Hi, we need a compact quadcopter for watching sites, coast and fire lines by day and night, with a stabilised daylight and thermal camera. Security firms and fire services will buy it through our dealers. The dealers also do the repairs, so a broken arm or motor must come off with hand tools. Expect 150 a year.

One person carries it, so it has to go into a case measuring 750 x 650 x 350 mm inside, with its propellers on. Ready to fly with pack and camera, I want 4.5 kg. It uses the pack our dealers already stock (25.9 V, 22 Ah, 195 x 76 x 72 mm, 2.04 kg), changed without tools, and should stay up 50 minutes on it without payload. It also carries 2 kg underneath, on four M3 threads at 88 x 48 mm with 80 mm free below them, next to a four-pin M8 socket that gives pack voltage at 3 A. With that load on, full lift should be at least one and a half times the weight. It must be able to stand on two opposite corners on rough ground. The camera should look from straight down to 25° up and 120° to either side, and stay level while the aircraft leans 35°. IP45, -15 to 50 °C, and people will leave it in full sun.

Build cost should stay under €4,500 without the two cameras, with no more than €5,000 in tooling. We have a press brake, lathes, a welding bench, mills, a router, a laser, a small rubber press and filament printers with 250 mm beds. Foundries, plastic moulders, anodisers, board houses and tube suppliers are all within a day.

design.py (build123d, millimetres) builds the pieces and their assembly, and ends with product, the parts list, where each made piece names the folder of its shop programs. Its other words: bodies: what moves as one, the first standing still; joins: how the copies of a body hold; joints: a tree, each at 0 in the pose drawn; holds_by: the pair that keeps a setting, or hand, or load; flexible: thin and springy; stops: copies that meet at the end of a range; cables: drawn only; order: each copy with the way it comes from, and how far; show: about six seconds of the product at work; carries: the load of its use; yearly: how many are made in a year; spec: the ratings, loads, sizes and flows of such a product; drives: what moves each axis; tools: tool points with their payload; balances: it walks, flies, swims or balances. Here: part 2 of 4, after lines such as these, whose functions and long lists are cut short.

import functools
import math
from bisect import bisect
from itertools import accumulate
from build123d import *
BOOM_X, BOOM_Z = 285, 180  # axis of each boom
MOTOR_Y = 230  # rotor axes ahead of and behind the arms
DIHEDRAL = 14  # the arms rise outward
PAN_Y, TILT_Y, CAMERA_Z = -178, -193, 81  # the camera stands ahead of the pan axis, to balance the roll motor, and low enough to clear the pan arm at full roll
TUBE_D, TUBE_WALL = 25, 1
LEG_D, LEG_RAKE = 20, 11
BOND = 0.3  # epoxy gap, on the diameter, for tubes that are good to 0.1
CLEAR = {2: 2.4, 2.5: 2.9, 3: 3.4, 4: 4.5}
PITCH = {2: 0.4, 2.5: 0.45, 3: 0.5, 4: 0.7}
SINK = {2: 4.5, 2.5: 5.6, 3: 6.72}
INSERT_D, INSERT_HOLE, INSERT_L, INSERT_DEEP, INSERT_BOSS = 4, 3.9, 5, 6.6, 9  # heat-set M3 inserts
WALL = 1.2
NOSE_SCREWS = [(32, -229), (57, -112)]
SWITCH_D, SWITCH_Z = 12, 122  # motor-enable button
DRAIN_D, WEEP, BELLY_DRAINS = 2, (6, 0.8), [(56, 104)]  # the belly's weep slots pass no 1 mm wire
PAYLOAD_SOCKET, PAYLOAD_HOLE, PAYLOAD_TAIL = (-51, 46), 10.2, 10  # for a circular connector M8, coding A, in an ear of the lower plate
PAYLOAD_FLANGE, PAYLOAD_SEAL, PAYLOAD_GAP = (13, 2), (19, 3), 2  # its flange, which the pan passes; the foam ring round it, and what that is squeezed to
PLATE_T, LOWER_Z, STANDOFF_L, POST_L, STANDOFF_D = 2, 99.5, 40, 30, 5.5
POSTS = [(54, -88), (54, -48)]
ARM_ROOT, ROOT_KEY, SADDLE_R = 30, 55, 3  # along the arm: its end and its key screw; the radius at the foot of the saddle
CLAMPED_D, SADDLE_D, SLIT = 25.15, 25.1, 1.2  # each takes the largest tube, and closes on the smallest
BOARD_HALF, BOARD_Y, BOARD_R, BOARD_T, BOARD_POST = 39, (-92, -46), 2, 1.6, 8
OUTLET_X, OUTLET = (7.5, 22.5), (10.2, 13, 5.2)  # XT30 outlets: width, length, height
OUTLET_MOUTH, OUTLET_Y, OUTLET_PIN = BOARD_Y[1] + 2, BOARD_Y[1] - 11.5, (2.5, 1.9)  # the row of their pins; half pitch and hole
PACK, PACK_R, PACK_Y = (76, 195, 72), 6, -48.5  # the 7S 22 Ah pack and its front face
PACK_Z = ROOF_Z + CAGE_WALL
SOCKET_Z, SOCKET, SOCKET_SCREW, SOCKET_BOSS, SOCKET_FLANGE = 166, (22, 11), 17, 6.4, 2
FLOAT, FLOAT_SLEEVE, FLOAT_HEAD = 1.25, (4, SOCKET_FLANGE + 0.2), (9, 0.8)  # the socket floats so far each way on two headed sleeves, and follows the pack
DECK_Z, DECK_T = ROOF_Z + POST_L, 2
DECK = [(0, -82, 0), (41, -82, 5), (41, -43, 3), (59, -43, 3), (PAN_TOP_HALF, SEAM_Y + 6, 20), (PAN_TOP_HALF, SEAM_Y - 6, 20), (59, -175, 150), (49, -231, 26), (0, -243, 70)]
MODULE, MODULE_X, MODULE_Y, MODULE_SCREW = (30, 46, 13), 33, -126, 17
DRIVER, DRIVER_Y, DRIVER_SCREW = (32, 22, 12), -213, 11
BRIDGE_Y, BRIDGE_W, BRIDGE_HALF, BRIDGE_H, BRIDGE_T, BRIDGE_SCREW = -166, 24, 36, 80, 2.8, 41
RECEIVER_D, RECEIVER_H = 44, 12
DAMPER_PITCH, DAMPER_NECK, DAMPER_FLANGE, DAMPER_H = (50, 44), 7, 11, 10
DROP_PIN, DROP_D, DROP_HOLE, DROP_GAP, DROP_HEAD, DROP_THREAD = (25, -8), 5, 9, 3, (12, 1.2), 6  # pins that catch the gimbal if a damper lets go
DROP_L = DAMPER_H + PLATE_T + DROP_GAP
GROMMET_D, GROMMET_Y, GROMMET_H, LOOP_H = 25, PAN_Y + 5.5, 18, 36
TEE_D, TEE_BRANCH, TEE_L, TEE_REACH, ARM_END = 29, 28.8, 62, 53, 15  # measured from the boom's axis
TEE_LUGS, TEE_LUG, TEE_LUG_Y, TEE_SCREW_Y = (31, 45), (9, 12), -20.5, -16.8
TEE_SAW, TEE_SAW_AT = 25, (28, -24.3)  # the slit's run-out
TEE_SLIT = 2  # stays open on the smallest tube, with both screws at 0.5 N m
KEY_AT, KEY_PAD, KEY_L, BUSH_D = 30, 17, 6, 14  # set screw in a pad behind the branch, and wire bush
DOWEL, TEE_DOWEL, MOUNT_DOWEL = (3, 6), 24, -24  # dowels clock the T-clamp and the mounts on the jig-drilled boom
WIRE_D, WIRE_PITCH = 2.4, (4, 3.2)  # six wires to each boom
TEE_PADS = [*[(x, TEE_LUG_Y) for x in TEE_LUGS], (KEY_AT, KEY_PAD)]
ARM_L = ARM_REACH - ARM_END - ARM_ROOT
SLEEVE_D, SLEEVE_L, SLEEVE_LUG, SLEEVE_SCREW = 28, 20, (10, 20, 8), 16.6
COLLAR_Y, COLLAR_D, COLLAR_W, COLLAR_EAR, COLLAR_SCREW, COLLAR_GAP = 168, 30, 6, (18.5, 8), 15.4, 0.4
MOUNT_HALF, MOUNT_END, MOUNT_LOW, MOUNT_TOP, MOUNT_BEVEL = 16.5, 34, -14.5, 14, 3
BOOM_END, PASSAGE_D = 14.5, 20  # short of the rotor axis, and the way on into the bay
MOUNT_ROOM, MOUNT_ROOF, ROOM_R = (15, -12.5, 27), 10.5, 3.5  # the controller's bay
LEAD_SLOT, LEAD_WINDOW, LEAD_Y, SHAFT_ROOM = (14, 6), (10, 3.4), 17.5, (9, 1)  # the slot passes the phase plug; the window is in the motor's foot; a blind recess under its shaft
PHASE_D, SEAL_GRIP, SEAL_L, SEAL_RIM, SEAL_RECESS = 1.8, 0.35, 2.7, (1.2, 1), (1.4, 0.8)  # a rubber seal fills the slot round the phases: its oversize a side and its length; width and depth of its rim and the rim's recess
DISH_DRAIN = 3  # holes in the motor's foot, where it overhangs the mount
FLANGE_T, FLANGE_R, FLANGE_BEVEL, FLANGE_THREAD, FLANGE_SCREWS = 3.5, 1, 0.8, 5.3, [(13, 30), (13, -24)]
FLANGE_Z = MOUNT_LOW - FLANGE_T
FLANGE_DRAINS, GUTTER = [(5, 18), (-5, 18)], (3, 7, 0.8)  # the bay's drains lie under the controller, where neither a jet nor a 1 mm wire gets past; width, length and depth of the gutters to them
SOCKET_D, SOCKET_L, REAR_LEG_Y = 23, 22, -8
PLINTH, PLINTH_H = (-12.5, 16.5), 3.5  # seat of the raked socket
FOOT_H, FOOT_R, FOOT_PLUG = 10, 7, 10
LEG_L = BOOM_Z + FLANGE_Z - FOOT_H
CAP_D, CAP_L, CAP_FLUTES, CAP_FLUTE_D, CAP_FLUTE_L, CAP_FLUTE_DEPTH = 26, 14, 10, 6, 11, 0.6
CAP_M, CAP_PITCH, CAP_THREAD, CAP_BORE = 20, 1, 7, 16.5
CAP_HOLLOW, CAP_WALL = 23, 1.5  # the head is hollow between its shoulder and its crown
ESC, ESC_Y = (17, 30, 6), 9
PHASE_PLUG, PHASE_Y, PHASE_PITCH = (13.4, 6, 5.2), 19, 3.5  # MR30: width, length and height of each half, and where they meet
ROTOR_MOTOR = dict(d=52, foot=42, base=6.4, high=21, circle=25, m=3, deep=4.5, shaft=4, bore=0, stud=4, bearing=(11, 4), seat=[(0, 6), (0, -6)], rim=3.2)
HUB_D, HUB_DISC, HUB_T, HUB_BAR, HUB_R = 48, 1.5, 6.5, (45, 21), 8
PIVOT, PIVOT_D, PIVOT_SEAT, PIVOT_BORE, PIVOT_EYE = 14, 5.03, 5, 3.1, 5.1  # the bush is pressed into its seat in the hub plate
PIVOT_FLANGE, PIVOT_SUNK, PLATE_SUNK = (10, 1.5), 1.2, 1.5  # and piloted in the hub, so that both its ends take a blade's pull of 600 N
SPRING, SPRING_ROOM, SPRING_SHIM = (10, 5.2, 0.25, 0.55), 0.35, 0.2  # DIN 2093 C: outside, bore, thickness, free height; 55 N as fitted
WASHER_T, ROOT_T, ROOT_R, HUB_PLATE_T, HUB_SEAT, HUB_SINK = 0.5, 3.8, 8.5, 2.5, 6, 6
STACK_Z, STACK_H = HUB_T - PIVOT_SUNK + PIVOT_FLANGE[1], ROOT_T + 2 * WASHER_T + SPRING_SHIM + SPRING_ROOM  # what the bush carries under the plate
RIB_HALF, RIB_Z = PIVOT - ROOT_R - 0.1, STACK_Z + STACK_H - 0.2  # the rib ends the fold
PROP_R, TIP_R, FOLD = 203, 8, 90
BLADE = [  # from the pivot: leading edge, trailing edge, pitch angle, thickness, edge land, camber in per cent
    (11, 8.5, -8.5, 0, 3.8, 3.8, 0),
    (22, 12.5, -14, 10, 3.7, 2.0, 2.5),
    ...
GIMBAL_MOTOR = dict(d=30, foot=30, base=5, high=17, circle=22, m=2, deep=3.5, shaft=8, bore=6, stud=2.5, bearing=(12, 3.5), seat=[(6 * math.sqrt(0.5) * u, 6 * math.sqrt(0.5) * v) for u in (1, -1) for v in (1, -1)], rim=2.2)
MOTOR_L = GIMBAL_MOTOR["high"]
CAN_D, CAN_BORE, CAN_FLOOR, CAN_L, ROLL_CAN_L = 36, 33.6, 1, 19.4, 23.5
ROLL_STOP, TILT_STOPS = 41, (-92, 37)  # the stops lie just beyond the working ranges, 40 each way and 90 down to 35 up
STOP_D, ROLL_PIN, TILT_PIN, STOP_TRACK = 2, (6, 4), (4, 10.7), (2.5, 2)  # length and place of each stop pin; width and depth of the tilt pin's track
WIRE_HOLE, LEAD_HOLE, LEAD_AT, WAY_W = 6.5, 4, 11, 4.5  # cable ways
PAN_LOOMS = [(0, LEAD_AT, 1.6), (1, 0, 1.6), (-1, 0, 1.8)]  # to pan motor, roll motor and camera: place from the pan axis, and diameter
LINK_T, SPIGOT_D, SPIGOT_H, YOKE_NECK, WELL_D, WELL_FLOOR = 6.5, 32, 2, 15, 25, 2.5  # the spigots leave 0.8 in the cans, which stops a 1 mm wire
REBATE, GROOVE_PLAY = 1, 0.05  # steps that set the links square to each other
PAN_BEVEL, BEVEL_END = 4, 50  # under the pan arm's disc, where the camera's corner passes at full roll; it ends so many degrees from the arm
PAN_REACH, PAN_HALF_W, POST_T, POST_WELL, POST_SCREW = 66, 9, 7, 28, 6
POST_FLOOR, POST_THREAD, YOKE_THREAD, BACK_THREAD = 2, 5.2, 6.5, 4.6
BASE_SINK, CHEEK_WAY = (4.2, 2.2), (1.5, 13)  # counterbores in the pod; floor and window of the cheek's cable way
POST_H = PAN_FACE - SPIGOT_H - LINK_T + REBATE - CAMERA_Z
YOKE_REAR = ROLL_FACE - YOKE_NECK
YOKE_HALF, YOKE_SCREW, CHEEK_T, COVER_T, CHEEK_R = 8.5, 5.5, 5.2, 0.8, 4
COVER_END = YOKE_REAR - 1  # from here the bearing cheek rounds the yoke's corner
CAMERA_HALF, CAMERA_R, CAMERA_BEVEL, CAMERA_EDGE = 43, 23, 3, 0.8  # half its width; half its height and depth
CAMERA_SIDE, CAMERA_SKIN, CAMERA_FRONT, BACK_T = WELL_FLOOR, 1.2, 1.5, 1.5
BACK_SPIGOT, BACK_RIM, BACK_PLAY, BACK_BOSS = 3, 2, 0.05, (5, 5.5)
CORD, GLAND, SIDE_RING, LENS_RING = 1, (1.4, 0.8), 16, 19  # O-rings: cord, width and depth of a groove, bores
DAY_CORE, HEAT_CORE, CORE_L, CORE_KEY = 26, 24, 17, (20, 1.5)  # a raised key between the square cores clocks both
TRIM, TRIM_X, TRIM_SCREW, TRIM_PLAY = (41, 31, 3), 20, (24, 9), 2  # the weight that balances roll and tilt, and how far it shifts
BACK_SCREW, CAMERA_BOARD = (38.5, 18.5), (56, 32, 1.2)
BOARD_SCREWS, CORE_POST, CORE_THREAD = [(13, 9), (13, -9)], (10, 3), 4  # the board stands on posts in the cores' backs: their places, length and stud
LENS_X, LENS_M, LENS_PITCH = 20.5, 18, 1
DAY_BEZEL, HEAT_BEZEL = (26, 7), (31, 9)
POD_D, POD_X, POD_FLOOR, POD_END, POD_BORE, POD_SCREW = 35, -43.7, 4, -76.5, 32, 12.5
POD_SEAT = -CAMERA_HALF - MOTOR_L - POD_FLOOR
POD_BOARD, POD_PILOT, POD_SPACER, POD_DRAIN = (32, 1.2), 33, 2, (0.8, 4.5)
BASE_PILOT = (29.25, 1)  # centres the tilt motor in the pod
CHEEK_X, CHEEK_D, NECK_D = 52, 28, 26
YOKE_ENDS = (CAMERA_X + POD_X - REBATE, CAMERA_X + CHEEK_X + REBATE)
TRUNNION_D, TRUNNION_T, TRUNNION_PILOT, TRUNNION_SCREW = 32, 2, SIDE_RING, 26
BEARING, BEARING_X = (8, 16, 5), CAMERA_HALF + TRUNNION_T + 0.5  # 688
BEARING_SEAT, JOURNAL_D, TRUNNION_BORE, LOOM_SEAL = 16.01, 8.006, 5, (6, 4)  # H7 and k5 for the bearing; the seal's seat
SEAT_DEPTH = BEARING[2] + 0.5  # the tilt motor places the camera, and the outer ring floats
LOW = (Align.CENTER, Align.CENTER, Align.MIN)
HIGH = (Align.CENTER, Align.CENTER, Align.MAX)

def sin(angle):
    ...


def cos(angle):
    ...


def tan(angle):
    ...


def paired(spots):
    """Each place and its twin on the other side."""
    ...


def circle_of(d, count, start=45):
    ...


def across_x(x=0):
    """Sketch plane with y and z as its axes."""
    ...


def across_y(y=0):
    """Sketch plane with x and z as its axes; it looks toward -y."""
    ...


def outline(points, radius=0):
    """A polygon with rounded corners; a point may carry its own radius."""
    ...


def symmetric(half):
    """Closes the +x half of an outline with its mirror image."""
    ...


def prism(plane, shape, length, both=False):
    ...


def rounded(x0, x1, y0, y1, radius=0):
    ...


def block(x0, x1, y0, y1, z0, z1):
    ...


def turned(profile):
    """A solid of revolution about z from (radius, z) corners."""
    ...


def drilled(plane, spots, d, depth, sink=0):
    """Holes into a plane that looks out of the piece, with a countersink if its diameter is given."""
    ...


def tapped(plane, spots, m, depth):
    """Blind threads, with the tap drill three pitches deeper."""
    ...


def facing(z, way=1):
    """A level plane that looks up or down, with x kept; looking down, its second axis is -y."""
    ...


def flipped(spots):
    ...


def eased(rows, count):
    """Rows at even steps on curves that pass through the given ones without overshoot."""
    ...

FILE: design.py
def damper_spots(y=PAN_Y):
    return paired([(DAMPER_PITCH[0] / 2, y + way * DAMPER_PITCH[1] / 2) for way in (1, -1)])


def drop_spots(y=PAN_Y):
    return paired([(DROP_PIN[0], y + DROP_PIN[1])])


def module_spots():
    return [(k * MODULE_X, MODULE_Y + way * MODULE_SCREW) for k in (-1, 0, 1) for way in (1, -1)]


def make_nose_deck():  # carries the gimbal and spreads the boards' heat
    top = facing(DECK_T)
    screws = [*paired([*POSTS, *NOSE_SCREWS, (BRIDGE_SCREW, BRIDGE_Y), (DRIVER_SCREW, DRIVER_Y)]), *module_spots(), *drop_spots()]
    with BuildPart() as deck:
        extrude(outline(symmetric(DECK)), DECK_T)
        add(drilled(top, screws, CLEAR[3], DECK_T), mode=Mode.SUBTRACT)
        add(drilled(top, damper_spots(), DAMPER_NECK, DECK_T), mode=Mode.SUBTRACT)
        add(drilled(top, [(0, GROMMET_Y)], GROMMET_D, DECK_T), mode=Mode.SUBTRACT)
    return deck.part


def make_receiver_bridge():
    x, t, foot = BRIDGE_HALF, BRIDGE_T, BRIDGE_SCREW + INSERT_BOSS / 2
    half = [(0, BRIDGE_H - t), (x - t, BRIDGE_H - t, 6), (x - t, 0), (foot, 0), (foot, 7), (x, 7, 1), (x, BRIDGE_H, 6 + t), (0, BRIDGE_H)]
    with BuildPart() as bridge:
        add(prism(across_y(), outline(symmetric(half[1:-1])), BRIDGE_W / 2, both=True))
        add(drilled(facing(0, -1), paired([(BRIDGE_SCREW, 0)]), INSERT_HOLE, 7), mode=Mode.SUBTRACT)
    return bridge.part


# ---------------------------------------------------------------- arms, booms and legs
def tee_slit():
    """What the slitting saw sweeps, in plan."""
    x, y = TEE_SAW_AT
    return rounded(x - TEE_SAW / 2, TEE_REACH + TEE_SAW, y - TEE_SAW / 2, y + TEE_SAW / 2, TEE_SAW / 2 - 0.01)


def make_t_clamp():  # the boom runs along y, the arm along +x
    with BuildPart() as tee:
        Cylinder(TEE_D / 2, TEE_L, rotation=(90, 0, 0))
        with BuildSketch(across_x().rotated((90, 0, 0))):
            Circle(TEE_BRANCH / 2)
        extrude(amount=TEE_REACH)
        for x, y in TEE_PADS:
            near, far = x - TEE_LUG[0] / 2, x + TEE_LUG[0] / 2
            add(prism(Plane.XY, outline([(near, 0), (near, y, 2), (far, y, 2), (far, 0)]), TEE_LUG[1] / 2, both=True))
        for way in (1, -1):
            add(drilled(Plane((0, way * TEE_L / 2, 0), z_dir=(0, way, 0)), [(0, 0)], TUBE_D + BOND, TEE_L, TUBE_D + BOND + 0.8), mode=Mode.SUBTRACT)
        add(drilled(across_x(TEE_REACH), [(0, 0)], CLAMPED_D, TEE_REACH - ARM_END, CLAMPED_D + 0.8), mode=Mode.SUBTRACT)
        add(drilled(across_x(TEE_REACH), [(0, 0)], BUSH_D, TEE_REACH), mode=Mode.SUBTRACT)
        add(prism(Plane.XY, tee_slit(), TEE_SLIT / 2, both=True), mode=Mode.SUBTRACT)
        add(drilled(facing(TEE_LUG[1] / 2), [(x, TEE_SCREW_Y) for x in TEE_LUGS], CLEAR[2.5], TEE_LUG[1]), mode=Mode.SUBTRACT)
        add(drilled(across_y(), [(KEY_AT, 0)], 4, TEE_D), mode=Mode.SUBTRACT)  # key screw
        add(drilled(across_x(TEE_D / 2), [(TEE_DOWEL, 0)], DOWEL[0], TEE_D / 4), mode=Mode.SUBTRACT)
    return tee.part


def make_root_sleeve():  # holds the seal against the pad
    wide, drop, long = SLEEVE_LUG
    with BuildPart() as sleeve:
        Cylinder(SLEEVE_D / 2, SLEEVE_L, align=LOW)
        extrude(Plane.XY.offset(SLEEVE_L - long) * rounded(-wide / 2, wide / 2, -drop, 0, 1), long)
        add(drilled(facing(SLEEVE_L), [(0, 0)], CLAMPED_D, SLEEVE_L), mode=Mode.SUBTRACT)
        add(block(-SLIT / 2, SLIT / 2, -drop, 0, 0, SLEEVE_L), mode=Mode.SUBTRACT)
        add(drilled(across_x(wide / 2), [(-SLEEVE_SCREW, SLEEVE_L - long / 2)], CLEAR[2.5], wide), mode=Mode.SUBTRACT)
    return sleeve.part


def make_collar_half():
    with BuildPart() as collar:
        with BuildSketch():
            Circle(COLLAR_D / 2)
            RectangleRounded(2 * COLLAR_EAR[0], 2 * COLLAR_EAR[1], 0.6)
            Circle(TUBE_D / 2, mode=Mode.SUBTRACT)
            add(rounded(-COLLAR_D, COLLAR_D, -COLLAR_D, COLLAR_GAP), mode=Mode.SUBTRACT)
        extrude(amount=COLLAR_W / 2, both=True)
        add(drilled(across_y(), paired([(COLLAR_SCREW, 0)]), CLEAR[2.5], COLLAR_D), mode=Mode.SUBTRACT)
    return collar.part


def lead_slot(grow=0):
    with BuildSketch() as slot:
        SlotOverall(LEAD_SLOT[0] + 2 * grow, LEAD_SLOT[1] + 2 * grow)
    return slot.sketch.face()


def make_phase_seal():  # goes on the motor's leads before their plug; the slot closes it on them, and the motor's foot clamps its rim; drawn at its free size
    (rim, thick), seat = SEAL_RIM, -SEAL_RECESS[1]
    with BuildPart() as seal:
        add(prism(facing(seat), lead_slot(SEAL_GRIP), -SEAL_L))
        chamfer(seal.edges().group_by(Axis.Z)[0], 2 * SEAL_GRIP)
        add(prism(facing(seat), lead_slot(rim), thick))
        add(drilled(facing(seat + thick), [(k * PHASE_PITCH, 0) for k in (-1, 0, 1)], PHASE_D, SEAL_L + thick), mode=Mode.SUBTRACT)
    return seal.part


def make_motor_mount():  # the boom comes in from -y
    half, near, far = MOUNT_ROOM
    with BuildPart() as mount:
        add(block(-MOUNT_HALF, MOUNT_HALF, -MOUNT_END, MOUNT_END, MOUNT_LOW, MOUNT_TOP))
        chamfer(mount.edges().filter_by(Axis.Y).group_by(Axis.Z)[-1], MOUNT_BEVEL)
        extrude(Plane.XY.offset(MOUNT_LOW) * rounded(-half, half, near, far, ROOM_R), MOUNT_ROOF - MOUNT_LOW, mode=Mode.SUBTRACT)
        add(drilled(across_y(-MOUNT_END), [(0, 0)], TUBE_D + BOND, MOUNT_END - BOOM_END, TUBE_D + BOND + 0.8), mode=Mode.SUBTRACT)
        add(drilled(across_y(-MOUNT_END), [(0, 0)], PASSAGE_D, MOUNT_END), mode=Mode.SUBTRACT)
        add(drilled(across_y(), [(0, 0)], CAP_M, MOUNT_END), mode=Mode.SUBTRACT)
        add(drilled(facing(MOUNT_TOP), circle_of(ROTOR_MOTOR["circle"], 4), CLEAR[3], 5), mode=Mode.SUBTRACT)
        add(drilled(facing(MOUNT_TOP), [(0, 0)], *SHAFT_ROOM), mode=Mode.SUBTRACT)
        for grow, deep in ((0, MOUNT_TOP - MOUNT_ROOF), SEAL_RECESS):
            add(prism(facing(MOUNT_TOP), Pos(0, LEAD_Y) * lead_slot(grow), -deep), mode=Mode.SUBTRACT)
        add(tapped(facing(MOUNT_LOW, -1), flipped(paired(FLANGE_SCREWS)), 2.5, FLANGE_THREAD), mode=Mode.SUBTRACT)
        add(drilled(facing(MOUNT_LOW, -1), flipped([(0, MOUNT_DOWEL)]), DOWEL[0], DOWEL[1]), mode=Mode.SUBTRACT)
    return mount.part


def leg_axis(raked):
    """A plane in the flange's underside whose normal runs down the leg."""
    rake = LEG_RAKE * raked
    return Plane((0, REAR_LEG_Y * raked, FLANGE_Z), x_dir=(1, 0, 0), z_dir=(0, sin(rake), -cos(rake)))


def leg_stop(raked):
    """How far down its axis a leg begins, so that all four feet reach the floor."""
    rake = LEG_RAKE * raked
    end = FOOT_R + (LEG_D / 2 - FOOT_R) * sin(rake) + (FOOT_H - FOOT_R) * cos(rake)
    return (BOOM_Z + FLANGE_Z - end) / cos(rake) - LEG_L


def gutters():
    """Both ends of each gutter, from its drain outward."""
    return [[(x, y), (x + math.copysign(GUTTER[1], x), y)] for x, y in FLANGE_DRAINS]


def leg_socket(raked):
    axis = leg_axis(raked)
    with BuildPart() as socket:
        extrude(Plane.XY.offset(FLANGE_Z) * rounded(-MOUNT_HALF, MOUNT_HALF, -MOUNT_END, MOUNT_END, FLANGE_R), FLANGE_T)
        chamfer(socket.edges().group_by(Axis.Z)[0], FLANGE_BEVEL)
        if raked:
            plinth = rounded(-SOCKET_D / 2 - 0.5, SOCKET_D / 2 + 0.5, REAR_LEG_Y + PLINTH[0], REAR_LEG_Y + PLINTH[1], SOCKET_D / 2)
            add(prism(Plane.XY.offset(FLANGE_Z), plinth, -10) - prism(axis.offset(PLINTH_H), rounded(-30, 30, -30, 30), 20))
        with BuildSketch(axis.offset(2.5 * raked)):
            Circle(SOCKET_D / 2)
        extrude(amount=SOCKET_L - 2.5 * raked)
        add(drilled(axis.offset(SOCKET_L), [(0, 0)], LEG_D + BOND, SOCKET_L - leg_stop(raked), LEG_D + BOND + 0.8), mode=Mode.SUBTRACT)
        add(drilled(facing(MOUNT_LOW), paired(FLANGE_SCREWS), CLEAR[2.5], FLANGE_T), mode=Mode.SUBTRACT)
        add(drilled(facing(MOUNT_LOW), FLANGE_DRAINS, DRAIN_D, FLANGE_T), mode=Mode.SUBTRACT)
        with BuildSketch(facing(MOUNT_LOW)):
            with Locations(*[((x0 + x1) / 2, y) for (x0, y), (x1, _) in gutters()]):
                SlotCenterToCenter(GUTTER[1], GUTTER[0])
        extrude(amount=-GUTTER[2], mode=Mode.SUBTRACT)
    return socket.part


def make_front_leg_socket():
    return leg_socket(False)


def make_rear_leg_socket():
    return leg_socket(True)


def make_foot():  # the leg's end lies at z = 0
    plug = LEG_D / 2 - TUBE_WALL + 0.3
    with BuildPart() as foot:
        add(turned([(0, -FOOT_H), (LEG_D / 2, -FOOT_H, FOOT_R), (LEG_D / 2, 0), (plug, 0), (plug, FOOT_PLUG - 1), (plug - 1, FOOT_PLUG), (6, FOOT_PLUG), (5.6, -5.5, 3), (0, -5.5)]))
    return foot.part


def cap_profile():
    r, m = CAP_D / 2, CAP_M / 2
    return [(0, CAP_L), (r - 1.5, CAP_L), (r, CAP_L - 1.5), (r, 0), (m - 0.8, 0), (m - 0.8, -2), (m, -2), (m, 0.7 - CAP_THREAD), (m - 0.7, -CAP_THREAD), (CAP_BORE / 2, -CAP_THREAD),
            (CAP_BORE / 2, CAP_WALL), (CAP_HOLLOW / 2, CAP_WALL), (CAP_HOLLOW / 2, CAP_L - CAP_WALL), (0, CAP_L - CAP_WALL)]


def flute_spots():
    return circle_of(CAP_D + CAP_FLUTE_D - 2 * CAP_FLUTE_DEPTH, CAP_FLUTES, 0)


def make_end_cap():  # closes the end of the controller's bay
    with BuildPart() as cap:
        add(turned(cap_profile()))
        add(drilled(facing(CAP_L), flute_spots(), CAP_FLUTE_D, CAP_FLUTE_L), mode=Mode.SUBTRACT)
    return cap.part


# ---------------------------------------------------------------- propellers
def make_hub():
    with BuildPart() as hub:
        Cylinder(HUB_D / 2, HUB_DISC, align=LOW)
        with BuildSketch():
            RectangleRounded(*HUB_BAR, HUB_R)
        extrude(amount=HUB_T)
        with BuildSketch():
            Rectangle(2 * RIB_HALF, HUB_BAR[1])
        extrude(amount=RIB_Z)
        top = facing(RIB_Z)
        add(drilled(top, [(0, 0)], ROTOR_MOTOR["shaft"], RIB_Z), mode=Mode.SUBTRACT)  # pilot on the motor's shaft
        add(drilled(top, ROTOR_MOTOR["seat"], CLEAR[3], RIB_Z), mode=Mode.SUBTRACT)
        add(drilled(top, ROTOR_MOTOR["seat"], HUB_SINK, RIB_Z - HUB_SEAT), mode=Mode.SUBTRACT)
        add(drilled(facing(HUB_T), paired([(PIVOT, 0)]), 3, HUB_T), mode=Mode.SUBTRACT)
        add(drilled(facing(HUB_T), paired([(PIVOT, 0)]), PIVOT_FLANGE[0], PIVOT_SUNK), mode=Mode.SUBTRACT)
    return hub.part


def make_hub_plate():
    with BuildPart() as plate:
        with BuildSketch():
            RectangleRounded(*HUB_BAR, HUB_R)
        extrude(amount=HUB_PLATE_T)
        add(drilled(facing(HUB_PLATE_T), paired([(PIVOT, 0)]), PIVOT_BORE, HUB_PLATE_T), mode=Mode.SUBTRACT)
        add(drilled(facing(0, -1), paired([(PIVOT, 0)]), PIVOT_SEAT, PLATE_SUNK), mode=Mode.SUBTRACT)
    return plate.part


def bush_profile():
    """The pivot bush, with the top of its flange on z = 0."""
    r, flange, low, end = PIVOT_D / 2, PIVOT_FLANGE[0] / 2 - 0.015, -PIVOT_FLANGE[1], STACK_H + PLATE_SUNK
    return [(PIVOT_BORE / 2, end), (r - 0.2, end), (r, end - 0.2), (r, 0), (flange, 0), (flange, low + 0.2), (flange - 0.2, low), (PIVOT_BORE / 2, low)]


def make_pivot_bush():  # keeps blades, washers and plate together as one propeller, which two screws hold on the hub
    with BuildPart() as bush:
        add(turned(bush_profile()))
    return bush.part


def blade_rows():
    return eased(BLADE, 20)


def aerofoil(hand, s, lead, trail, pitch, thick, land, camber):
    """One section of a blade; hand is 1 for a rotor that turns anticlockwise from above."""
    def skin(way):
        points = []
        for k in range(9):
            share, bulge = (k / 8) ** 1.5, math.sin(math.pi * k / 8)
            y, rise = lead + (trail - lead) * share, (lead - trail) * camber / 25 * share * (1 - share)
            points.append(Vector(s, hand * y, y * tan(pitch) + rise + way * (land + (thick - land) * bulge) / 2))
        return points

    back, face = skin(1), skin(-1)
    sides = [Edge.make_spline(points, parameters=list(range(9))) for points in (back, face[::-1])]
    return Wire([sides[0], Edge.make_line(back[-1], face[-1]), sides[1], Edge.make_line(face[0], back[0])])


def blade(hand):
    tip = PROP_R - PIVOT
    with BuildPart() as wing:
        with BuildSketch():
            Circle(ROOT_R)
            add(rounded(0, BLADE[0][0], -ROOT_R, ROOT_R))
        extrude(amount=ROOT_T / 2, both=True)
        add(Solid.make_loft([aerofoil(hand, *row) for row in blade_rows()]))
        with BuildSketch():
            add(rounded(tip - TIP_R, tip + 10, -20, 20))
            add(rounded(0, tip, BLADE[-1][2] - 1, BLADE[-1][1] + 1, TIP_R), mode=Mode.SUBTRACT)
        extrude(amount=10, both=True, mode=Mode.SUBTRACT)
        add(drilled(facing(ROOT_T / 2), [(0, 0)], PIVOT_EYE, ROOT_T), mode=Mode.SUBTRACT)
    return wing.part


def make_blade_ccw():
    return blade(1)


def make_blade_cw():
    return blade(-1)


# ---------------------------------------------------------------- gimbal
def base_holes(plane, depth):
    """Holes for a gimbal motor's base: its screws, its hollow shaft and its leads."""
    return [*drilled(plane, circle_of(GIMBAL_MOTOR["circle"], 4), CLEAR[2], depth), *drilled(plane, [(0, 0)], WIRE_HOLE, depth), *drilled(plane, [(0, LEAD_AT)], LEAD_HOLE, depth)]


def rotor_holes(plane, depth):
    """Holes for a gimbal motor's rotor: its screws, and a pilot on its hollow shaft."""
    return [*drilled(plane, GIMBAL_MOTOR["seat"], CLEAR[2], depth), *drilled(plane, [(0, 0)], GIMBAL_MOTOR["shaft"], depth)]


def keyhole(d, x0, x1, y0, y1, blend=3.5):
    """A disc and a bar, blended where they meet."""
    with BuildSketch() as shape:
        Circle(d / 2)
        add(rounded(x0, x1, y0, y1))
        fillet([v for v in shape.vertices() if abs(math.hypot(v.X, v.Y) - d / 2) < 0.001 and len([e for e in shape.edges().filter_by(GeomType.LINE) if e.distance_to(v) < 0.001])], blend)
    return shape.sketch.face()


def make_gimbal_plate():
    top = facing(PLATE_T)
    with BuildPart() as plate:
        with BuildSketch():
            RectangleRounded(DAMPER_PITCH[0] + 14, DAMPER_PITCH[1] + 14, 7)
        extrude(amount=PLATE_T)
        add([*base_holes(top, PLATE_T), *drilled(top, damper_spots(0), DAMPER_NECK, PLATE_T), *drilled(top, drop_spots(0), DROP_HOLE, PLATE_T)], mode=Mode.SUBTRACT)
    return plate.part


def drop_profile():
    r, (head, thick) = DROP_D / 2, DROP_HEAD
    return [(0, 0), (r - 0.3, 0), (r, -0.3), (r, -DROP_L), (head / 2, -DROP_L), (head / 2, -DROP_L - thick), (0, -DROP_L - thick)]


def make_drop_pin():  # hangs from the deck through the gimbal plate without touching it
    with BuildPart() as pin:
        add(turned(drop_profile()))
        add(tapped(facing(0), [(0, 0)], 3, DROP_THREAD), mode=Mode.SUBTRACT)
    return pin.part


def motor_can(long):
    """A can whose rim laps the next link's spigot as a labyrinth."""
    with BuildPart() as can:
        add(turned([(0, 0), (CAN_D / 2, 0), (CAN_D / 2, long), (CAN_BORE / 2, long), (CAN_BORE / 2, CAN_FLOOR), (0, CAN_FLOOR)]))
        add(base_holes(facing(CAN_FLOOR), CAN_FLOOR), mode=Mode.SUBTRACT)
    return can.part


def make_motor_can():
    return motor_can(CAN_L)


def roll_notch():
    """What the roll stop pin sweeps, and the height at which that begins in the can."""
    apex = STOP_D / 2 / sin(ROLL_STOP)
    return outline([(0, apex), *paired([(CAN_D * tan(ROLL_STOP), apex - CAN_D)])]), CAN_FLOOR + MOTOR_L + ROLL_PIN[1] - STOP_D / 2 - 0.3


def make_roll_can():  # the ends of the notch in its underside are the roll stops
    notch, z = roll_notch()
    with BuildPart() as can:
        add(motor_can(ROLL_CAN_L))
        add(prism(Plane.XY.offset(z), notch, ROLL_CAN_L), mode=Mode.SUBTRACT)
    return can.part


def rotor_link(plan, way, spigot):
    """A link on a rotor's face: spigot above, a well for the screws and a cable way below."""
    top = LINK_T + spigot
    with BuildPart() as link:
        extrude(plan, LINK_T, dir=(0, 0, 1))
        Cylinder(SPIGOT_D / 2, top, align=LOW)
        Cylinder(WELL_D / 2, top - WELL_FLOOR, align=LOW, mode=Mode.SUBTRACT)
        extrude(way, LINK_T - 2, dir=(0, 0, 1), mode=Mode.SUBTRACT)
        add(rotor_holes(facing(top), top), mode=Mode.SUBTRACT)
    return link.part


def post_screws():
    return paired([(POST_SCREW, PAN_REACH - POST_T / 2)])

def make_pan_arm():
    r, wide = CAN_D / 2 + 0.4, PAN_BEVEL + 1.4  # the path and the cone of the bevel's cutter
    with BuildPart() as arm:
        add(rotor_link(keyhole(CAN_D, -PAN_HALF_W, PAN_HALF_W, 0, PAN_REACH), rounded(-WAY_W / 2, WAY_W / 2, 0, PAN_REACH + 1), SPIGOT_H))
        add(block(-PAN_HALF_W, PAN_HALF_W, PAN_REACH - POST_T, PAN_REACH, 0, REBATE), mode=Mode.SUBTRACT)
        with BuildSketch(Plane.XZ.rotated((0, 0, 90 + BEVEL_END))):
            add(outline([(r - wide, -1), (r + wide, -1), (r, wide - 1)]))
        revolve(axis=Axis.Z, revolution_arc=360 - 2 * BEVEL_END, mode=Mode.SUBTRACT)
        for x, y in paired([(r * sin(BEVEL_END), r * cos(BEVEL_END))]):
            add(Pos(x, y) * turned([(0, -1), (wide, -1), (0, wide - 1)]), mode=Mode.SUBTRACT)
        add(drilled(facing(LINK_T), post_screws(), CLEAR[2], LINK_T), mode=Mode.SUBTRACT)
    return arm.part


def make_roll_post():  # y runs up the post; the motor stands on z = 0 and points down
    with BuildPart() as post:
        extrude(keyhole(CAN_D, -PAN_HALF_W, PAN_HALF_W, 0, POST_H), POST_T, dir=(0, 0, 1))
        add(drilled(facing(POST_T), [(0, 0)], POST_WELL, POST_T - POST_FLOOR), mode=Mode.SUBTRACT)
        add(block(-WAY_W / 2, WAY_W / 2, 0, POST_H, POST_FLOOR, POST_T), mode=Mode.SUBTRACT)
        add(base_holes(facing(POST_FLOOR), POST_FLOOR), mode=Mode.SUBTRACT)
        add(tapped(Plane((0, POST_H, POST_T / 2), x_dir=(1, 0, 0), z_dir=(0, 1, 0)), paired([(POST_SCREW, 0)]), 2, POST_THREAD), mode=Mode.SUBTRACT)
    return post.part


def make_post_cover():
    with BuildPart() as cover:
        extrude(keyhole(CAN_D, -PAN_HALF_W, PAN_HALF_W, 0, POST_H + LINK_T - REBATE), COVER_T, dir=(0, 0, 1))
    return cover.part


def make_yoke_bar():
    with BuildPart() as bar:
        add(rotor_link(keyhole(CAN_D, *YOKE_ENDS, -YOKE_HALF, YOKE_HALF), rounded(0, YOKE_ENDS[1] + 1, -WAY_W / 2, WAY_W / 2), YOKE_NECK))
        for x, way in zip(YOKE_ENDS, (-1, 1)):
            add(tapped(Plane((x, 0, LINK_T / 2), x_dir=(0, 1, 0), z_dir=(way, 0, 0)), paired([(YOKE_SCREW, 0)]), 2, YOKE_THREAD), mode=Mode.SUBTRACT)
        add(drilled(across_y(WELL_D / 2 - 1), [(0, LINK_T + YOKE_NECK - ROLL_PIN[1])], STOP_D, ROLL_PIN[0]), mode=Mode.SUBTRACT)  # for the stop pin
    return bar.part


def yoke_screws():
    return paired([(YOKE_SCREW, YOKE_REAR - LINK_T / 2)])


def pod_screws():
    return paired([(POD_SCREW, 0)])


def make_motor_cheek():  # z runs outward from its face beside the camera, y runs back to the bar
    top = POD_X - POD_SEAT
    with BuildPart() as cheek:
        extrude(keyhole(POD_D, -YOKE_HALF, YOKE_HALF, 0, YOKE_REAR), CHEEK_T, dir=(0, 0, 1))
        Cylinder(POD_D / 2, top - 1, align=LOW)
        Cylinder(POD_PILOT / 2, top, align=LOW)
        Cylinder(POD_BORE / 2, top - POD_FLOOR - BASE_PILOT[1], align=LOW, mode=Mode.SUBTRACT)
        Cylinder(BASE_PILOT[0] / 2, top - POD_FLOOR, align=LOW, mode=Mode.SUBTRACT)
        add(block(-YOKE_HALF, YOKE_HALF, YOKE_REAR - LINK_T, YOKE_REAR, 0, REBATE), mode=Mode.SUBTRACT)
        add(base_holes(facing(top), POD_FLOOR), mode=Mode.SUBTRACT)
        add(drilled(facing(top), circle_of(GIMBAL_MOTOR["circle"], 4), *BASE_SINK), mode=Mode.SUBTRACT)
        add(drilled(facing(top), pod_screws(), 2, POD_FLOOR), mode=Mode.SUBTRACT)
        add(drilled(facing(CHEEK_T), yoke_screws(), CLEAR[2], CHEEK_T, SINK[2]), mode=Mode.SUBTRACT)
    return cheek.part


def pod_profile():
    long, r, seat = POD_SEAT - POD_END, POD_D / 2, POD_SPACER + POD_BOARD[1]
    return [(0, long), (r - 1, long), (r, long - 1), (r, -0.6), (POD_PILOT / 2 + 0.1, -0.6), (POD_PILOT / 2 + 0.1, seat), (POD_BOARD[0] / 2 - 1, seat), (POD_BOARD[0] / 2 - 1, long - 2), (0, long - 2)]


def make_pod_cap():  # clamps the tilt driver board
    with BuildPart() as cap:
        add(turned(pod_profile()))
        add(drilled(facing(POD_SEAT - POD_END), pod_screws(), CLEAR[2], 3, SINK[2]), mode=Mode.SUBTRACT)
        add(drilled(across_x(-POD_D / 2 + 4), [(0, POD_DRAIN[1])], POD_DRAIN[0], 4), mode=Mode.SUBTRACT)  # drain in its underside
    return cap.part


def tilt_track():
    """The arc on which the tilt stop pin runs."""
    r = TILT_PIN[1]
    short = math.degrees((STOP_TRACK[0] - STOP_D) / 2 / r)
    first, last = short - TILT_STOPS[1], -TILT_STOPS[0] - short
    return Edge.make_three_point_arc(*[(r * cos(angle), r * sin(angle)) for angle in (first, (first + last) / 2, last)])


def make_bearing_cheek():  # z runs outward from its inner face, where a groove takes the bar's end
    neck, (floor, window) = BEARING_X - CHEEK_X, CHEEK_WAY
    with BuildPart() as cheek:
        extrude(keyhole(CHEEK_D, -YOKE_HALF, YOKE_HALF, 0, COVER_END + CHEEK_R), CHEEK_T, dir=(0, 0, 1))
        fillet(cheek.edges().filter_by(Axis.X).group_by(Axis.Y)[-1].sort_by(Axis.Z)[-1], CHEEK_R)
        Cylinder(NECK_D / 2, -neck, align=HIGH)
        add(block(-YOKE_HALF, YOKE_HALF, YOKE_REAR - LINK_T, YOKE_REAR + GROOVE_PLAY, 0, REBATE), mode=Mode.SUBTRACT)
        with BuildSketch(Plane.XY.offset(neck)):  # the track's ends are the tilt stops
            SlotArc(tilt_track(), STOP_TRACK[0])
        extrude(amount=STOP_TRACK[1], dir=(0, 0, 1), mode=Mode.SUBTRACT)
        add(drilled(facing(neck, -1), [(0, 0)], BEARING_SEAT, SEAT_DEPTH, BEARING_SEAT + 0.6), mode=Mode.SUBTRACT)
        add(drilled(facing(CHEEK_T), [(0, 0)], BEARING[1] - 2, CHEEK_T - neck), mode=Mode.SUBTRACT)
        extrude(Plane.XY.offset(floor) * rounded(-WAY_W / 2, WAY_W / 2, 0, YOKE_REAR - floor, 2), CHEEK_T, mode=Mode.SUBTRACT)
        extrude(rounded(-WAY_W / 2, WAY_W / 2, YOKE_REAR - window, YOKE_REAR - floor, 2), CHEEK_T, mode=Mode.SUBTRACT)
        add(drilled(facing(CHEEK_T), yoke_screws(), CLEAR[2], CHEEK_T, SINK[2]), mode=Mode.SUBTRACT)
    return cheek.part


def make_cheek_cover():
    with BuildPart() as cover:
        extrude(keyhole(CHEEK_D, -YOKE_HALF, YOKE_HALF, 0, COVER_END), COVER_T, dir=(0, 0, 1))
    return cover.part


def camera_outline():
    x, z, b = CAMERA_HALF, CAMERA_R, CAMERA_BEVEL
    return outline(symmetric([(x - b, -z), (x, b - z), (x, z - b), (x - b, z)]))


def camera_room(inset=0):  # its corners are left full for the back's screws
    x, z, corner = CAMERA_HALF - CAMERA_SIDE - inset, CAMERA_R - CAMERA_SKIN - inset, 9 - inset * (1 - tan(22.5))
    return outline(symmetric([(x - corner, -z), (x, corner - z), (x, z - corner), (x - corner, z)]), 5.5 - inset)


def core_key():
    """The key between the two cores, in x and z."""
    return rounded(DAY_CORE / 2 - LENS_X + 0.03, LENS_X - HEAT_CORE / 2 - 0.03, -CORE_KEY[0] / 2, CORE_KEY[0] / 2, 1)


def gland(bore):
    """An O-ring's groove in a face that looks along z."""
    middle = (bore + CORD) / 2
    return make_ring(2 * middle - GLAND[0], 2 * middle + GLAND[0], GLAND[1], -GLAND[1])


def back_screws():
    return paired([BACK_SCREW, (BACK_SCREW[0], -BACK_SCREW[1])])


def make_camera_housing():  # about its middle, on the tilt axis
    back = CAMERA_R - BACK_T
    rear = Plane((0, back, 0), x_dir=(1, 0, 0), z_dir=(0, 1, 0))
    with BuildPart() as housing:
        add(prism(across_y(back), camera_outline(), back + CAMERA_R))
        chamfer(housing.faces().sort_by(Axis.Y)[0].edges(), CAMERA_EDGE)
        add(prism(across_y(back), camera_room(), back + CAMERA_R - CAMERA_FRONT), mode=Mode.SUBTRACT)
        chamfer(housing.faces().sort_by(Axis.Y)[-1].inner_wires()[0].edges(), 0.4)
        add(prism(across_y(CAMERA_FRONT - CAMERA_R), core_key(), -CORE_KEY[1]))
        add(drilled(across_y(-CAMERA_R), paired([(LENS_X, 0)]), LENS_M + 0.2, 3), mode=Mode.SUBTRACT)
        add(Pos(-CAMERA_HALF, 0, 0) * Rot(0, -90, 0) * gland(SIDE_RING), mode=Mode.SUBTRACT)
        add(drilled(across_x(CAMERA_HALF), [(0, 0)], SIDE_RING + 2 * GLAND[0], GLAND[1]), mode=Mode.SUBTRACT)
        add(tapped(rear, back_screws(), 2, BACK_THREAD), mode=Mode.SUBTRACT)
        add(rotor_holes(across_x(CAMERA_SIDE - CAMERA_HALF), CAMERA_SIDE), mode=Mode.SUBTRACT)
        add(drilled(across_x(CAMERA_HALF), [(0, 0)], TRUNNION_PILOT, 3), mode=Mode.SUBTRACT)
        add(drilled(across_x(CAMERA_HALF), circle_of(TRUNNION_SCREW, 4), 2, 3), mode=Mode.SUBTRACT)
    return housing.part


def trim_screws():
    return [(-TRIM_SCREW[0], way * TRIM_SCREW[1]) for way in (1, -1)]


def make_camera_back():  # a lid without leads; its spigot carries an O-ring, and its threads are blind
    boss, high = BACK_BOSS
    with BuildPart() as back:
        extrude(camera_outline(), BACK_T)
        chamfer(back.edges().group_by(Axis.Z)[-1], CAMERA_EDGE)
        extrude(camera_room(BACK_PLAY), -BACK_SPIGOT)
        groove = Plane.XY.offset(-(BACK_SPIGOT + GLAND[0]) / 2)
        add(prism(groove, camera_room(), GLAND[0]) - prism(groove, camera_room(GLAND[1]), GLAND[0]), mode=Mode.SUBTRACT)
        extrude(camera_room(BACK_RIM), -BACK_SPIGOT, mode=Mode.SUBTRACT)
        with BuildSketch():
            with Locations((-TRIM_SCREW[0], 0)):
                SlotCenterToCenter(2 * TRIM_SCREW[1], boss, rotation=90)
        extrude(amount=-high)
        add(drilled(facing(BACK_T), back_screws(), CLEAR[2], BACK_T), mode=Mode.SUBTRACT)
        add(tapped(facing(BACK_T), trim_screws(), 2, BACK_THREAD), mode=Mode.SUBTRACT)
    return back.part


def make_trim_weight():
    with BuildPart() as weight:
        with BuildSketch():
            with Locations((-TRIM_X, 0)):
                RectangleRounded(*TRIM[:2], 3)
            with Locations(*trim_screws()):
                SlotCenterToCenter(2 * TRIM_PLAY, CLEAR[2], mode=Mode.SUBTRACT)
        extrude(amount=TRIM[2])
    return weight.part


def trunnion_profile():
    seat = BEARING_X - CAMERA_HALF
    pin, end, pilot = JOURNAL_D / 2, seat + BEARING[2], TRUNNION_PILOT / 2 - 0.02
    return [(TRUNNION_BORE / 2, end), (pin - 0.3, end), (pin, end - 0.3), (pin, seat), (pin + 1, seat), (pin + 1, TRUNNION_T), (TRUNNION_D / 2, TRUNNION_T), (TRUNNION_D / 2, 0), (pilot, 0), (pilot, 0.3 - CAMERA_SIDE), (pilot - 0.3, -CAMERA_SIDE), (TRUNNION_BORE / 2, -CAMERA_SIDE)]


def make_trunnion():
    with BuildPart() as trunnion:
        add(turned(trunnion_profile()))
        add(drilled(facing(TRUNNION_T), circle_of(TRUNNION_SCREW, 4), CLEAR[2], TRUNNION_T, SINK[2]), mode=Mode.SUBTRACT)
        add([*drilled(facing(TRUNNION_T), [(TILT_PIN[1], 0)], STOP_D, TRUNNION_T), *drilled(facing(-CAMERA_SIDE, -1), [(0, 0)], *LOOM_SEAL)], mode=Mode.SUBTRACT)
    return trunnion.part


def day_profile():
    r, long = DAY_BEZEL[0] / 2, DAY_BEZEL[1]
    return [(r - 2, long), (r - 0.6, long), (r, long - 0.6), (r, 0), (LENS_M / 2, 0), (LENS_M / 2, long - 2)]


def heat_profile():
    r, long = HEAT_BEZEL[0] / 2, HEAT_BEZEL[1]
    return [(r - 3.5, long), (r - 2, long), (r - 1.5, long - 0.5), (r - 1.5, long - 2.5), (r - 0.7, long - 2.5), (r, long - 3.2), (r, 0), (LENS_M / 2, 0), (LENS_M / 2, long - 2), (r - 5.5, long - 2)]


def make_day_bezel():  # the nut that clamps the camera to the front wall
    with BuildPart() as bezel:
        add(turned(day_profile()))
    return bezel.part


def make_thermal_bezel():
    with BuildPart() as bezel:
        add(turned(heat_profile()))
    return bezel.part


# ---------------------------------------------------------------- bought pieces
def screw(m, length, head, key):
    """A shank under a head that is given as (radius, z) corners, with its hexagon socket."""
    tip = 0.7 * PITCH[m]
    with BuildPart() as bolt:
        add(turned([(0, -length), (m / 2 - tip, -length), (m / 2, tip - length), *head, (0, head[-1][1])]))
        with BuildSketch(facing(head[-1][1])):
            RegularPolygon(key / 2, 6, major_radius=False)
        extrude(amount=-0.42 * m, mode=Mode.SUBTRACT)
    return bolt.part


def make_cap_screw(m, length):  # ISO 4762
    r, key = {2: (1.9, 1.5), 2.5: (2.25, 2), 3: (2.75, 2.5), 4: (3.5, 3)}[m]
    return screw(m, length, [(m / 2, 0), (r, 0), (r, 0.9 * m), (r - 0.1 * m, m)], key)


def make_button_screw(m, length):  # ISO 7380
    r, high, key = {2.5: (2.35, 1.4, 1.5), 3: (2.85, 1.65, 2)}[m]
    return screw(m, length, [(m / 2, 0), (r, 0), (r, 0.15 * high), (0.88 * r, 0.62 * high, 1), (0.45 * r, high)], key)


def make_sunk_screw(m, length):  # ISO 10642
    return screw(m, length, [(m / 2, (m - SINK[m]) / 2), (SINK[m] / 2, 0)], 1.3)


def make_key_screw():  # ISO 4026
    return screw(4, KEY_L, [(2, 0)], 2)


def make_thumb_screw(length=8, waist=0):
    """With a waist it is captive: only its last 5 mm are threaded."""
    shank = [(1.5, 5 - length), (waist / 2, 5.4 - length), (waist / 2, 0)] if waist else [(1.5, 0)]
    with BuildPart() as thumb:
        add(turned([(0, -length), (1.2, -length), (1.5, 0.3 - length), *shank, (3, 0), (3, 5), (5.7, 5), (6, 5.3), (6, 7.2), (5.7, 7.5), (0, 7.5)]))
        with Locations((0, 0, 6.25)), PolarLocations(6, 24):
            Box(0.6, 0.6, 2.5, rotation=(0, 0, 45), mode=Mode.SUBTRACT)
    return thumb.part


def make_nut():  # ISO 10511 M2.5, with its nylon ring
    with BuildPart() as nut:
        with BuildSketch():
            RegularPolygon(2.5, 6, major_radius=False, rotation=30)
        extrude(amount=2)
        Cylinder(2.3, 2.75, align=LOW)
        Hole(1.25)
    return nut.part


def make_ring(bore, d, length, start=0):
    """Washers, inserts, bearing rings and plain tube."""
    return turned([(bore / 2, start), (d / 2, start), (d / 2, start + length), (bore / 2, start + length)])


def make_standoff(length, stud=0, m=3, flats=STANDOFF_D):
    with BuildPart() as pillar:
        with BuildSketch():
            RegularPolygon(flats / 2, 6, major_radius=False)
        extrude(amount=length)
        add(drilled(facing(length), [(0, 0)], m, length - 2 * bool(stud)), mode=Mode.SUBTRACT)
        if stud:
            add(turned([(0, 0), (m / 2, 0), (m / 2, 0.1 * m - stud), (0.4 * m, -stud), (0, -stud)]))
    return pillar.part


def make_headed_sleeve(bore, d, length, head, thick):
    """Press nuts and compression limiters: the head stands on z = 0."""
    return turned([(bore / 2, -length), (d / 2, -length), (d / 2, 0), (head / 2, 0), (head / 2, thick), (bore / 2, thick)])


def make_dowel(d, length):  # ISO 2338
    return turned([(0, 0), (0.4 * d, 0), (d / 2, 0.1 * d), (d / 2, length - 0.1 * d), (0.4 * d, length), (0, length)])


def make_o_ring(bore):
    return Solid.make_torus((bore + CORD) / 2, CORD / 2)


def make_back_seal():  # an O-ring as it lies round the camera back's spigot
    way = camera_room(GLAND[1] / 2).outer_wire()
    return Solid.sweep(Face(Wire.make_circle(CORD / 2, Plane(way @ 0, z_dir=way % 0))), way)


def make_disc_spring():  # drawn at its free height, 0.2 into the hub plate
    outside, bore, thick, high = SPRING
    return turned([(outside / 2, 0), (outside / 2, thick), (bore / 2, high), (bore / 2, high - thick)])


def make_boom():  # roll-wrapped carbon tube
    with BuildPart() as boom:
        add(make_ring(TUBE_D - 2 * TUBE_WALL, TUBE_D, 2 * (MOTOR_Y - BOOM_END), BOOM_END - MOTOR_Y))
        add(drilled(across_x(TUBE_D), [(0, 0)], BUSH_D, TUBE_D), mode=Mode.SUBTRACT)  # for the wires
        add(drilled(across_x(TUBE_D), [(0, TEE_DOWEL), (0, -TEE_DOWEL)], DOWEL[0] + 0.05, TUBE_D), mode=Mode.SUBTRACT)  # for the dowels, on either side of the aircraft
        for hole in drilled(across_x(TUBE_D), [(0, end * (MOTOR_Y + MOUNT_DOWEL)) for end in (1, -1)], DOWEL[0] + 0.05, TUBE_D):
            add(hole.rotate(Axis.Z, 90 - DIHEDRAL), mode=Mode.SUBTRACT)
    return boom.part


def make_arm():  # roll-wrapped carbon tube
    with BuildPart() as arm:
        add(make_ring(TUBE_D - 2 * TUBE_WALL, TUBE_D, ARM_L))
        add(drilled(across_y(-TUBE_D), [(0, ROOT_KEY - ARM_ROOT)], 4.1, 2 * TUBE_D), mode=Mode.SUBTRACT)  # for the root's key screw, on either side of the aircraft
        add(drilled(across_x(TUBE_D), [(0, ARM_L + ARM_END - KEY_AT)], 4.1, TUBE_D), mode=Mode.SUBTRACT)  # for the key screw
    return arm.part


def make_wire_bush():  # keeps water from running down an arm; slit to each hole, so that leads with their plugs are laid in
    r, spots = BUSH_D / 2 + 0.35, paired([(WIRE_PITCH[0] / 2, k * WIRE_PITCH[1]) for k in (1, 0, -1)])
    with BuildPart() as bush:
        add(turned([(0, -5.5), (r - 0.8, -5.5), (r, -4.5), (r, 0), (r + 2, 0), (r + 2, 1), (0, 1)]))
        add(drilled(facing(1), spots, WIRE_D, 6.5), mode=Mode.SUBTRACT)
        with Locations(*[(x + math.copysign(r / 2, x), y, 0) for x, y in spots]):
            Box(r + 1, 0.1, 12, mode=Mode.SUBTRACT)
    return bush.part


def slit(ring):
    """A bush that is cut open, to go round a loom which is already in place."""
    return ring - block(-0.05, 0.05, -20, 0, -20, 20)


def make_bush(hole, wall, length, rim):  # lines a hole that wires pass
    r = hole / 2 - 0.025
    return slit(turned([(r - wall, -length), (r, -length), (r, 0), (r + rim, 0), (r + rim, wall), (r - wall, wall)]))


def make_loom_seal():
    r, long = LOOM_SEAL[0] / 2 + 0.25, LOOM_SEAL[1] - 0.5
    return slit(turned([(0.9, -long), (r - 0.5, -long), (r, 0.8 - long), (r, 0), (r + 0.6, 0), (r + 0.6, 0.8), (0.9, 0.8)]))


def motor_base(d, foot, base, high, circle, m, deep, shaft, bearing, **_):
    """An outrunner's foot and bearing tube."""
    r, seat, top, land = d / 2 - 0.4, bearing[0] / 2, high - deep - 0.5, circle / 2 + m
    outer = [(foot / 2, 0), (r, 0.6 * base)] if foot < d else [(r, 0)]
    dish = [(r - 1.2, base), (r - 1.2, 0.7 * base), (foot / 2 - 1.5, 1.5), (land, 1.5), (land, deep)] if foot < d else [(land, base), (land, deep)]
    bore = [(seat, top), (seat, top - bearing[1]), (seat - 0.7, top - bearing[1]), (seat - 0.7, 1 + bearing[1]), (seat, 1 + bearing[1]), (seat, 0)]
    with BuildPart() as foot_part:
        add(turned([*outer, (r, base), *dish, (seat + 1.2, deep), (seat + 1.2, top), *bore]))
        add(drilled(facing(deep), circle_of(circle, 4), m, deep), mode=Mode.SUBTRACT)
        if foot < d:  # air inlets and drains
            with Locations((0, 0, 0.45 * base)), PolarLocations(r - 1.5, 12, 15):
                Box(6, 5, 0.4 * base, mode=Mode.SUBTRACT)
            with BuildSketch():  # the phases leave downward
                with Locations((0, LEAD_Y)):
                    SlotOverall(*LEAD_WINDOW)
                with Locations(*paired([(LEAD_Y, 0)])):
                    Circle(DISH_DRAIN / 2)
            extrude(amount=1.5, mode=Mode.SUBTRACT)
            add(make_ring(2 * land - 1, 2 * r - 1.6, 0.3, deep - 0.3))  # the mesh over inlets and drains, drawn as a plain sheet
            add(drilled(facing(deep), [(k * PHASE_PITCH, LEAD_Y) for k in (-1, 0, 1)], PHASE_D + 0.2, 1), mode=Mode.SUBTRACT)  # the phases pass it
    return foot_part.part


def motor_stator(d, base, high, deep, bearing, rim, **_):
    """Twelve wound teeth."""
    hub, r, low, top = bearing[0] / 2 + 1.2, d / 2 - rim - 0.4, base + 1, high - deep - 0.8
    root = max(hub + 1.2, 0.55 * r)
    with BuildPart() as stator:
        with BuildSketch(Plane.XY.offset(low)):
            Circle(root + 0.4)
            with PolarLocations((root + r) / 2 - 0.5, 12):
                Rectangle(r - root - 1, 0.46 * root)
            with PolarLocations(r - 0.75, 12):
                Rectangle(1.3, 0.42 * r)
            Circle(r, mode=Mode.INTERSECT)
            Circle(hub, mode=Mode.SUBTRACT)
        extrude(amount=top - low)
    return stator.part


def motor_bell(d, base, high, m, deep, shaft, bore, stud, seat, rim, **_):
    """The bell with its fourteen magnets, shaft and retaining ring."""
    r, s, low, boss = d / 2, shaft / 2 - 0.01, base + 0.6, math.hypot(*seat[0]) + m
    inside = [(r - 1.2, low), (r - 1.2, high - 1.5), (boss, high - 1.5), (boss, high - deep), (s, high - deep), (s, 0.95), (s + 1, 0.95), (s + 1, 0.35), (bore / 2, 0.35)]
    pilot = [(bore / 2, high + stud), (s - 0.3, high + stud), (s, high + stud - 0.3), (s, high)] if stud else [(bore / 2, high)]
    seam = [] if bore else [(r, high - 2.6), (r - 0.4, high - 3), (r, high - 3.4)]  # between the cap and the steel ring
    with BuildPart() as bell:
        add(turned([*pilot, (r - 0.6, high), (r, high - 0.6), *seam, (r, low), *inside]))
        with BuildSketch(Plane.XY.offset(low + 0.4)):
            with PolarLocations(r - (rim + 1) / 2, 14):
                Rectangle(rim - 1, 0.33 * r)
            Circle(r - 0.5, mode=Mode.INTERSECT)
        extrude(amount=high - deep - low - 1)
        add(drilled(facing(high), seat, m, deep), mode=Mode.SUBTRACT)
    return bell.part


def motor_bearing(shaft, bearing, **_):
    return make_ring(shaft + 0.04, *bearing)


def bearing_heights(high, deep, bearing, **_):
    return 1, high - deep - 0.5 - bearing[1]


def case(size, holes=(), m=3, radius=2):
    """A boxed unit on z = 0, with tapped holes in its underside."""
    with BuildPart() as unit:
        with BuildSketch():
            RectangleRounded(*size[:2], radius)
        extrude(amount=size[2])
        chamfer(unit.edges().group_by(Axis.Z)[-1], 0.8)
        for tool in drilled(facing(0, -1), holes, m, 6):
            add(tool, mode=Mode.SUBTRACT)
    return unit.part


def make_speed_controller():  # potted on its heat plate, with the supply plug at its -y end and the phase socket at the other
    wide, long, high = PHASE_PLUG
    mouth = PHASE_Y - ESC_Y
    with BuildPart() as esc:
        add(case(ESC, radius=1))
        add(block(-6.5, 6.5, -ESC[1] / 2, 6 - ESC[1] / 2, 0, 13))
        with Locations((0, 0, ESC[2] + 3)):
            Cylinder(3.5, ESC[0] - 2, rotation=(0, 90, 0))
        add(block(-wide / 2, wide / 2, mouth - long, mouth, ESC[2] - 1, ESC[2] + high))
        add(block(1 - wide / 2, wide / 2 - 1.5, mouth - 4.5, mouth, ESC[2] + 1, ESC[2] + high - 1), mode=Mode.SUBTRACT)
    return esc.part


def make_battery():
    with BuildPart() as pack:
        add(prism(across_y(), rounded(-PACK[0] / 2, PACK[0] / 2, 0, PACK[2], PACK_R), -PACK[1]))
        z = SOCKET_Z - PACK_Z
        add(block(-SOCKET[0] / 2, SOCKET[0] / 2, 0, 9, z - SOCKET[1] / 2, z + SOCKET[1] / 2), mode=Mode.SUBTRACT)
        end, top = PACK[1], PACK[2]
        grip = outline([(end, top - 24), (end, top - 9), (end - 3, top - 9), (end - 3, top - 3), (end - 14, top - 3), (end - 14, top - 24)])
        add(prism(across_x(), grip, 20, both=True), mode=Mode.SUBTRACT)  # two fingers draw it out by this
    return pack.part


def make_battery_socket():  # its flange lies on z = 0, its blades point down
    with BuildPart() as socket:
        with BuildSketch():
            RectangleRounded(2 * SOCKET_SCREW + 10, SOCKET[1] + 3, 3)
        extrude(amount=SOCKET_FLANGE)
        with Locations((0, 0, -SOCKET_BOSS - 9)):
            Box(*SOCKET, SOCKET_BOSS + 9 + 8, align=LOW)
        chamfer(socket.edges().group_by(Axis.Z)[0], 2 * FLOAT)  # finds the pack from wherever it floats
        add(drilled(facing(SOCKET_FLANGE), paired([(SOCKET_SCREW, 0)]), FLOAT_SLEEVE[0] + 2 * FLOAT, SOCKET_FLANGE), mode=Mode.SUBTRACT)
    return socket.part


def make_outlet():  # XT30, keyed by its two cut corners
    w, long, h = OUTLET
    with BuildPart() as outlet:
        add(prism(across_y(), outline([(-w / 2, 0), (w / 2 - 1.5, 0), (w / 2, 1.5), (w / 2, h - 1.5), (w / 2 - 1.5, h), (-w / 2, h)]), long))
        add(block(1 - w / 2, w / 2 - 1.5, -6, 0, 1, h - 1), mode=Mode.SUBTRACT)
        with Locations(*[(way * OUTLET_PIN[0], OUTLET_Y - OUTLET_MOUTH, -BOARD_T - 1) for way in (1, -1)]):
            Cylinder(0.8, BOARD_T + 4, align=LOW)
    return outlet.part


def make_plug(w, long, h, nose):  # XT30 and MR30
    with BuildPart() as plug:
        add(block(-w / 2, w / 2, 0, long, 0, h))
        add(block(1 - w / 2, w / 2 - 1.5, -nose, 0, 0.98, h - 0.98))
    return plug.part


def make_payload_socket():  # its flange lies on z = 0, under the lower plate
    rim, thick = PAYLOAD_FLANGE[0] / 2, PAYLOAD_FLANGE[1]
    return turned([(0, -PAYLOAD_TAIL), (3, -PAYLOAD_TAIL), (3, -7), (4.6, -7), (5, -6.6), (5, 0), (rim, 0), (rim, thick), (5, thick), (5, 7.6), (4.6, 8), (4, 8), (4, 1), (2.7, 1), (2.7, 7.5), (0, 7.5)])


def make_socket_nut():
    with BuildPart() as nut:
        with BuildSketch():
            RegularPolygon(6, 6, major_radius=False)
        extrude(amount=2.5)
        Hole(5)
    return nut.part


def make_socket_cap():
    return turned([(0, 0), (2.9, 0), (2.9, -5), (3.6, -5), (4, -4.6), (4, 0), (5.5, 0), (5.5, 2.5), (5, 3), (0, 3)])


def make_switch():
    return turned([(0, -16), (5, -16), (5, -6), (SWITCH_D / 2 + 0.4, -WALL - 0.6), (SWITCH_D / 2 + 0.4, -WALL - 0.1), (SWITCH_D / 2 - 0.1, -WALL - 0.1), (SWITCH_D / 2 - 0.1, 0), (7.5, 0), (7, 1.5), (4.5, 1.5), (4.5, 2.5), (0, 2.5)])


def make_receiver():
    return turned([(0, 0), (RECEIVER_D / 2, 0), (RECEIVER_D / 2, RECEIVER_H, 5), (0, RECEIVER_H)])


def make_damper():  # between z = 0 and its height; closed above, so that no water passes the deck
    neck, rim, low, top = DAMPER_NECK / 2, DAMPER_FLANGE / 2, -PLATE_T, DAMPER_H + DECK_T
    ball = [(rim, 0), (rim, 1.5), (4.5, 2), (8, DAMPER_H / 2, 3), (4.5, DAMPER_H - 2), (rim, DAMPER_H - 1.5), (rim, DAMPER_H)]
    return turned([(2.2, low - 1.5), (neck, low - 1.5), (rim, low - 0.7), (rim, low), (neck, low), (neck, 0), *ball, (neck, DAMPER_H), (neck, top), (rim, top), (rim, top + 0.7), (neck, top + 1.5),
                   (0, top + 1.5), (0, top), (2.2, top), (2.2, DAMPER_H - 2), (5.7, DAMPER_H / 2, 2), (2.2, 2)])


def make_grommet():  # a soft boot on the deck's top, z = 0; its skin is pierced and closes round each loom
    r, lip, low, tip = GROMMET_D / 2, 2, -DECK_T, GROMMET_D / 2 - 3
    with BuildPart() as boot:
        add(turned([(r - lip, low - lip, 0.4), (r + lip, low - lip, 0.8), (r + lip, low, 0.8), (r, low), (r, 0), (r + lip, 0, 0.8), (r + lip, lip, 0.8), (r - 1, lip),
                    (tip, GROMMET_H, 1.5), (0, GROMMET_H), (0, GROMMET_H - 1.2), (tip - 0.9, GROMMET_H - 1.2), (r - lip, lip)]))
        for x, y, d in PAN_LOOMS:
            add(drilled(facing(GROMMET_H), [(x, PAN_Y + y - GROMMET_Y)], d, 2), mode=Mode.SUBTRACT)
    return boot.part


def core_holes(way):
    """Tapped holes in the back of the core on that side."""
    return [(way * (x - LENS_X), z) for x, z in BOARD_SCREWS]


def camera_core(side, reach, lens, way):
    """A camera whose face lies on z = 0, with its O-ring groove, threaded barrel and sealed front lens."""
    r = LENS_M / 2
    with BuildPart() as core:
        Box(side, side, CORE_L, align=HIGH)
        add(gland(LENS_RING), mode=Mode.SUBTRACT)
        add(turned([(0, 0), (r, 0), (r, reach), (r - 1.5, reach), (lens / 2 + 0.5, reach - 1.4), (lens / 2, reach - 1.4), (lens / 4, reach - 0.3, lens / 2), (0, reach - 0.3)]))
        add(drilled(facing(-CORE_L, -1), core_holes(way), 2, CORE_THREAD), mode=Mode.SUBTRACT)
    return core.part
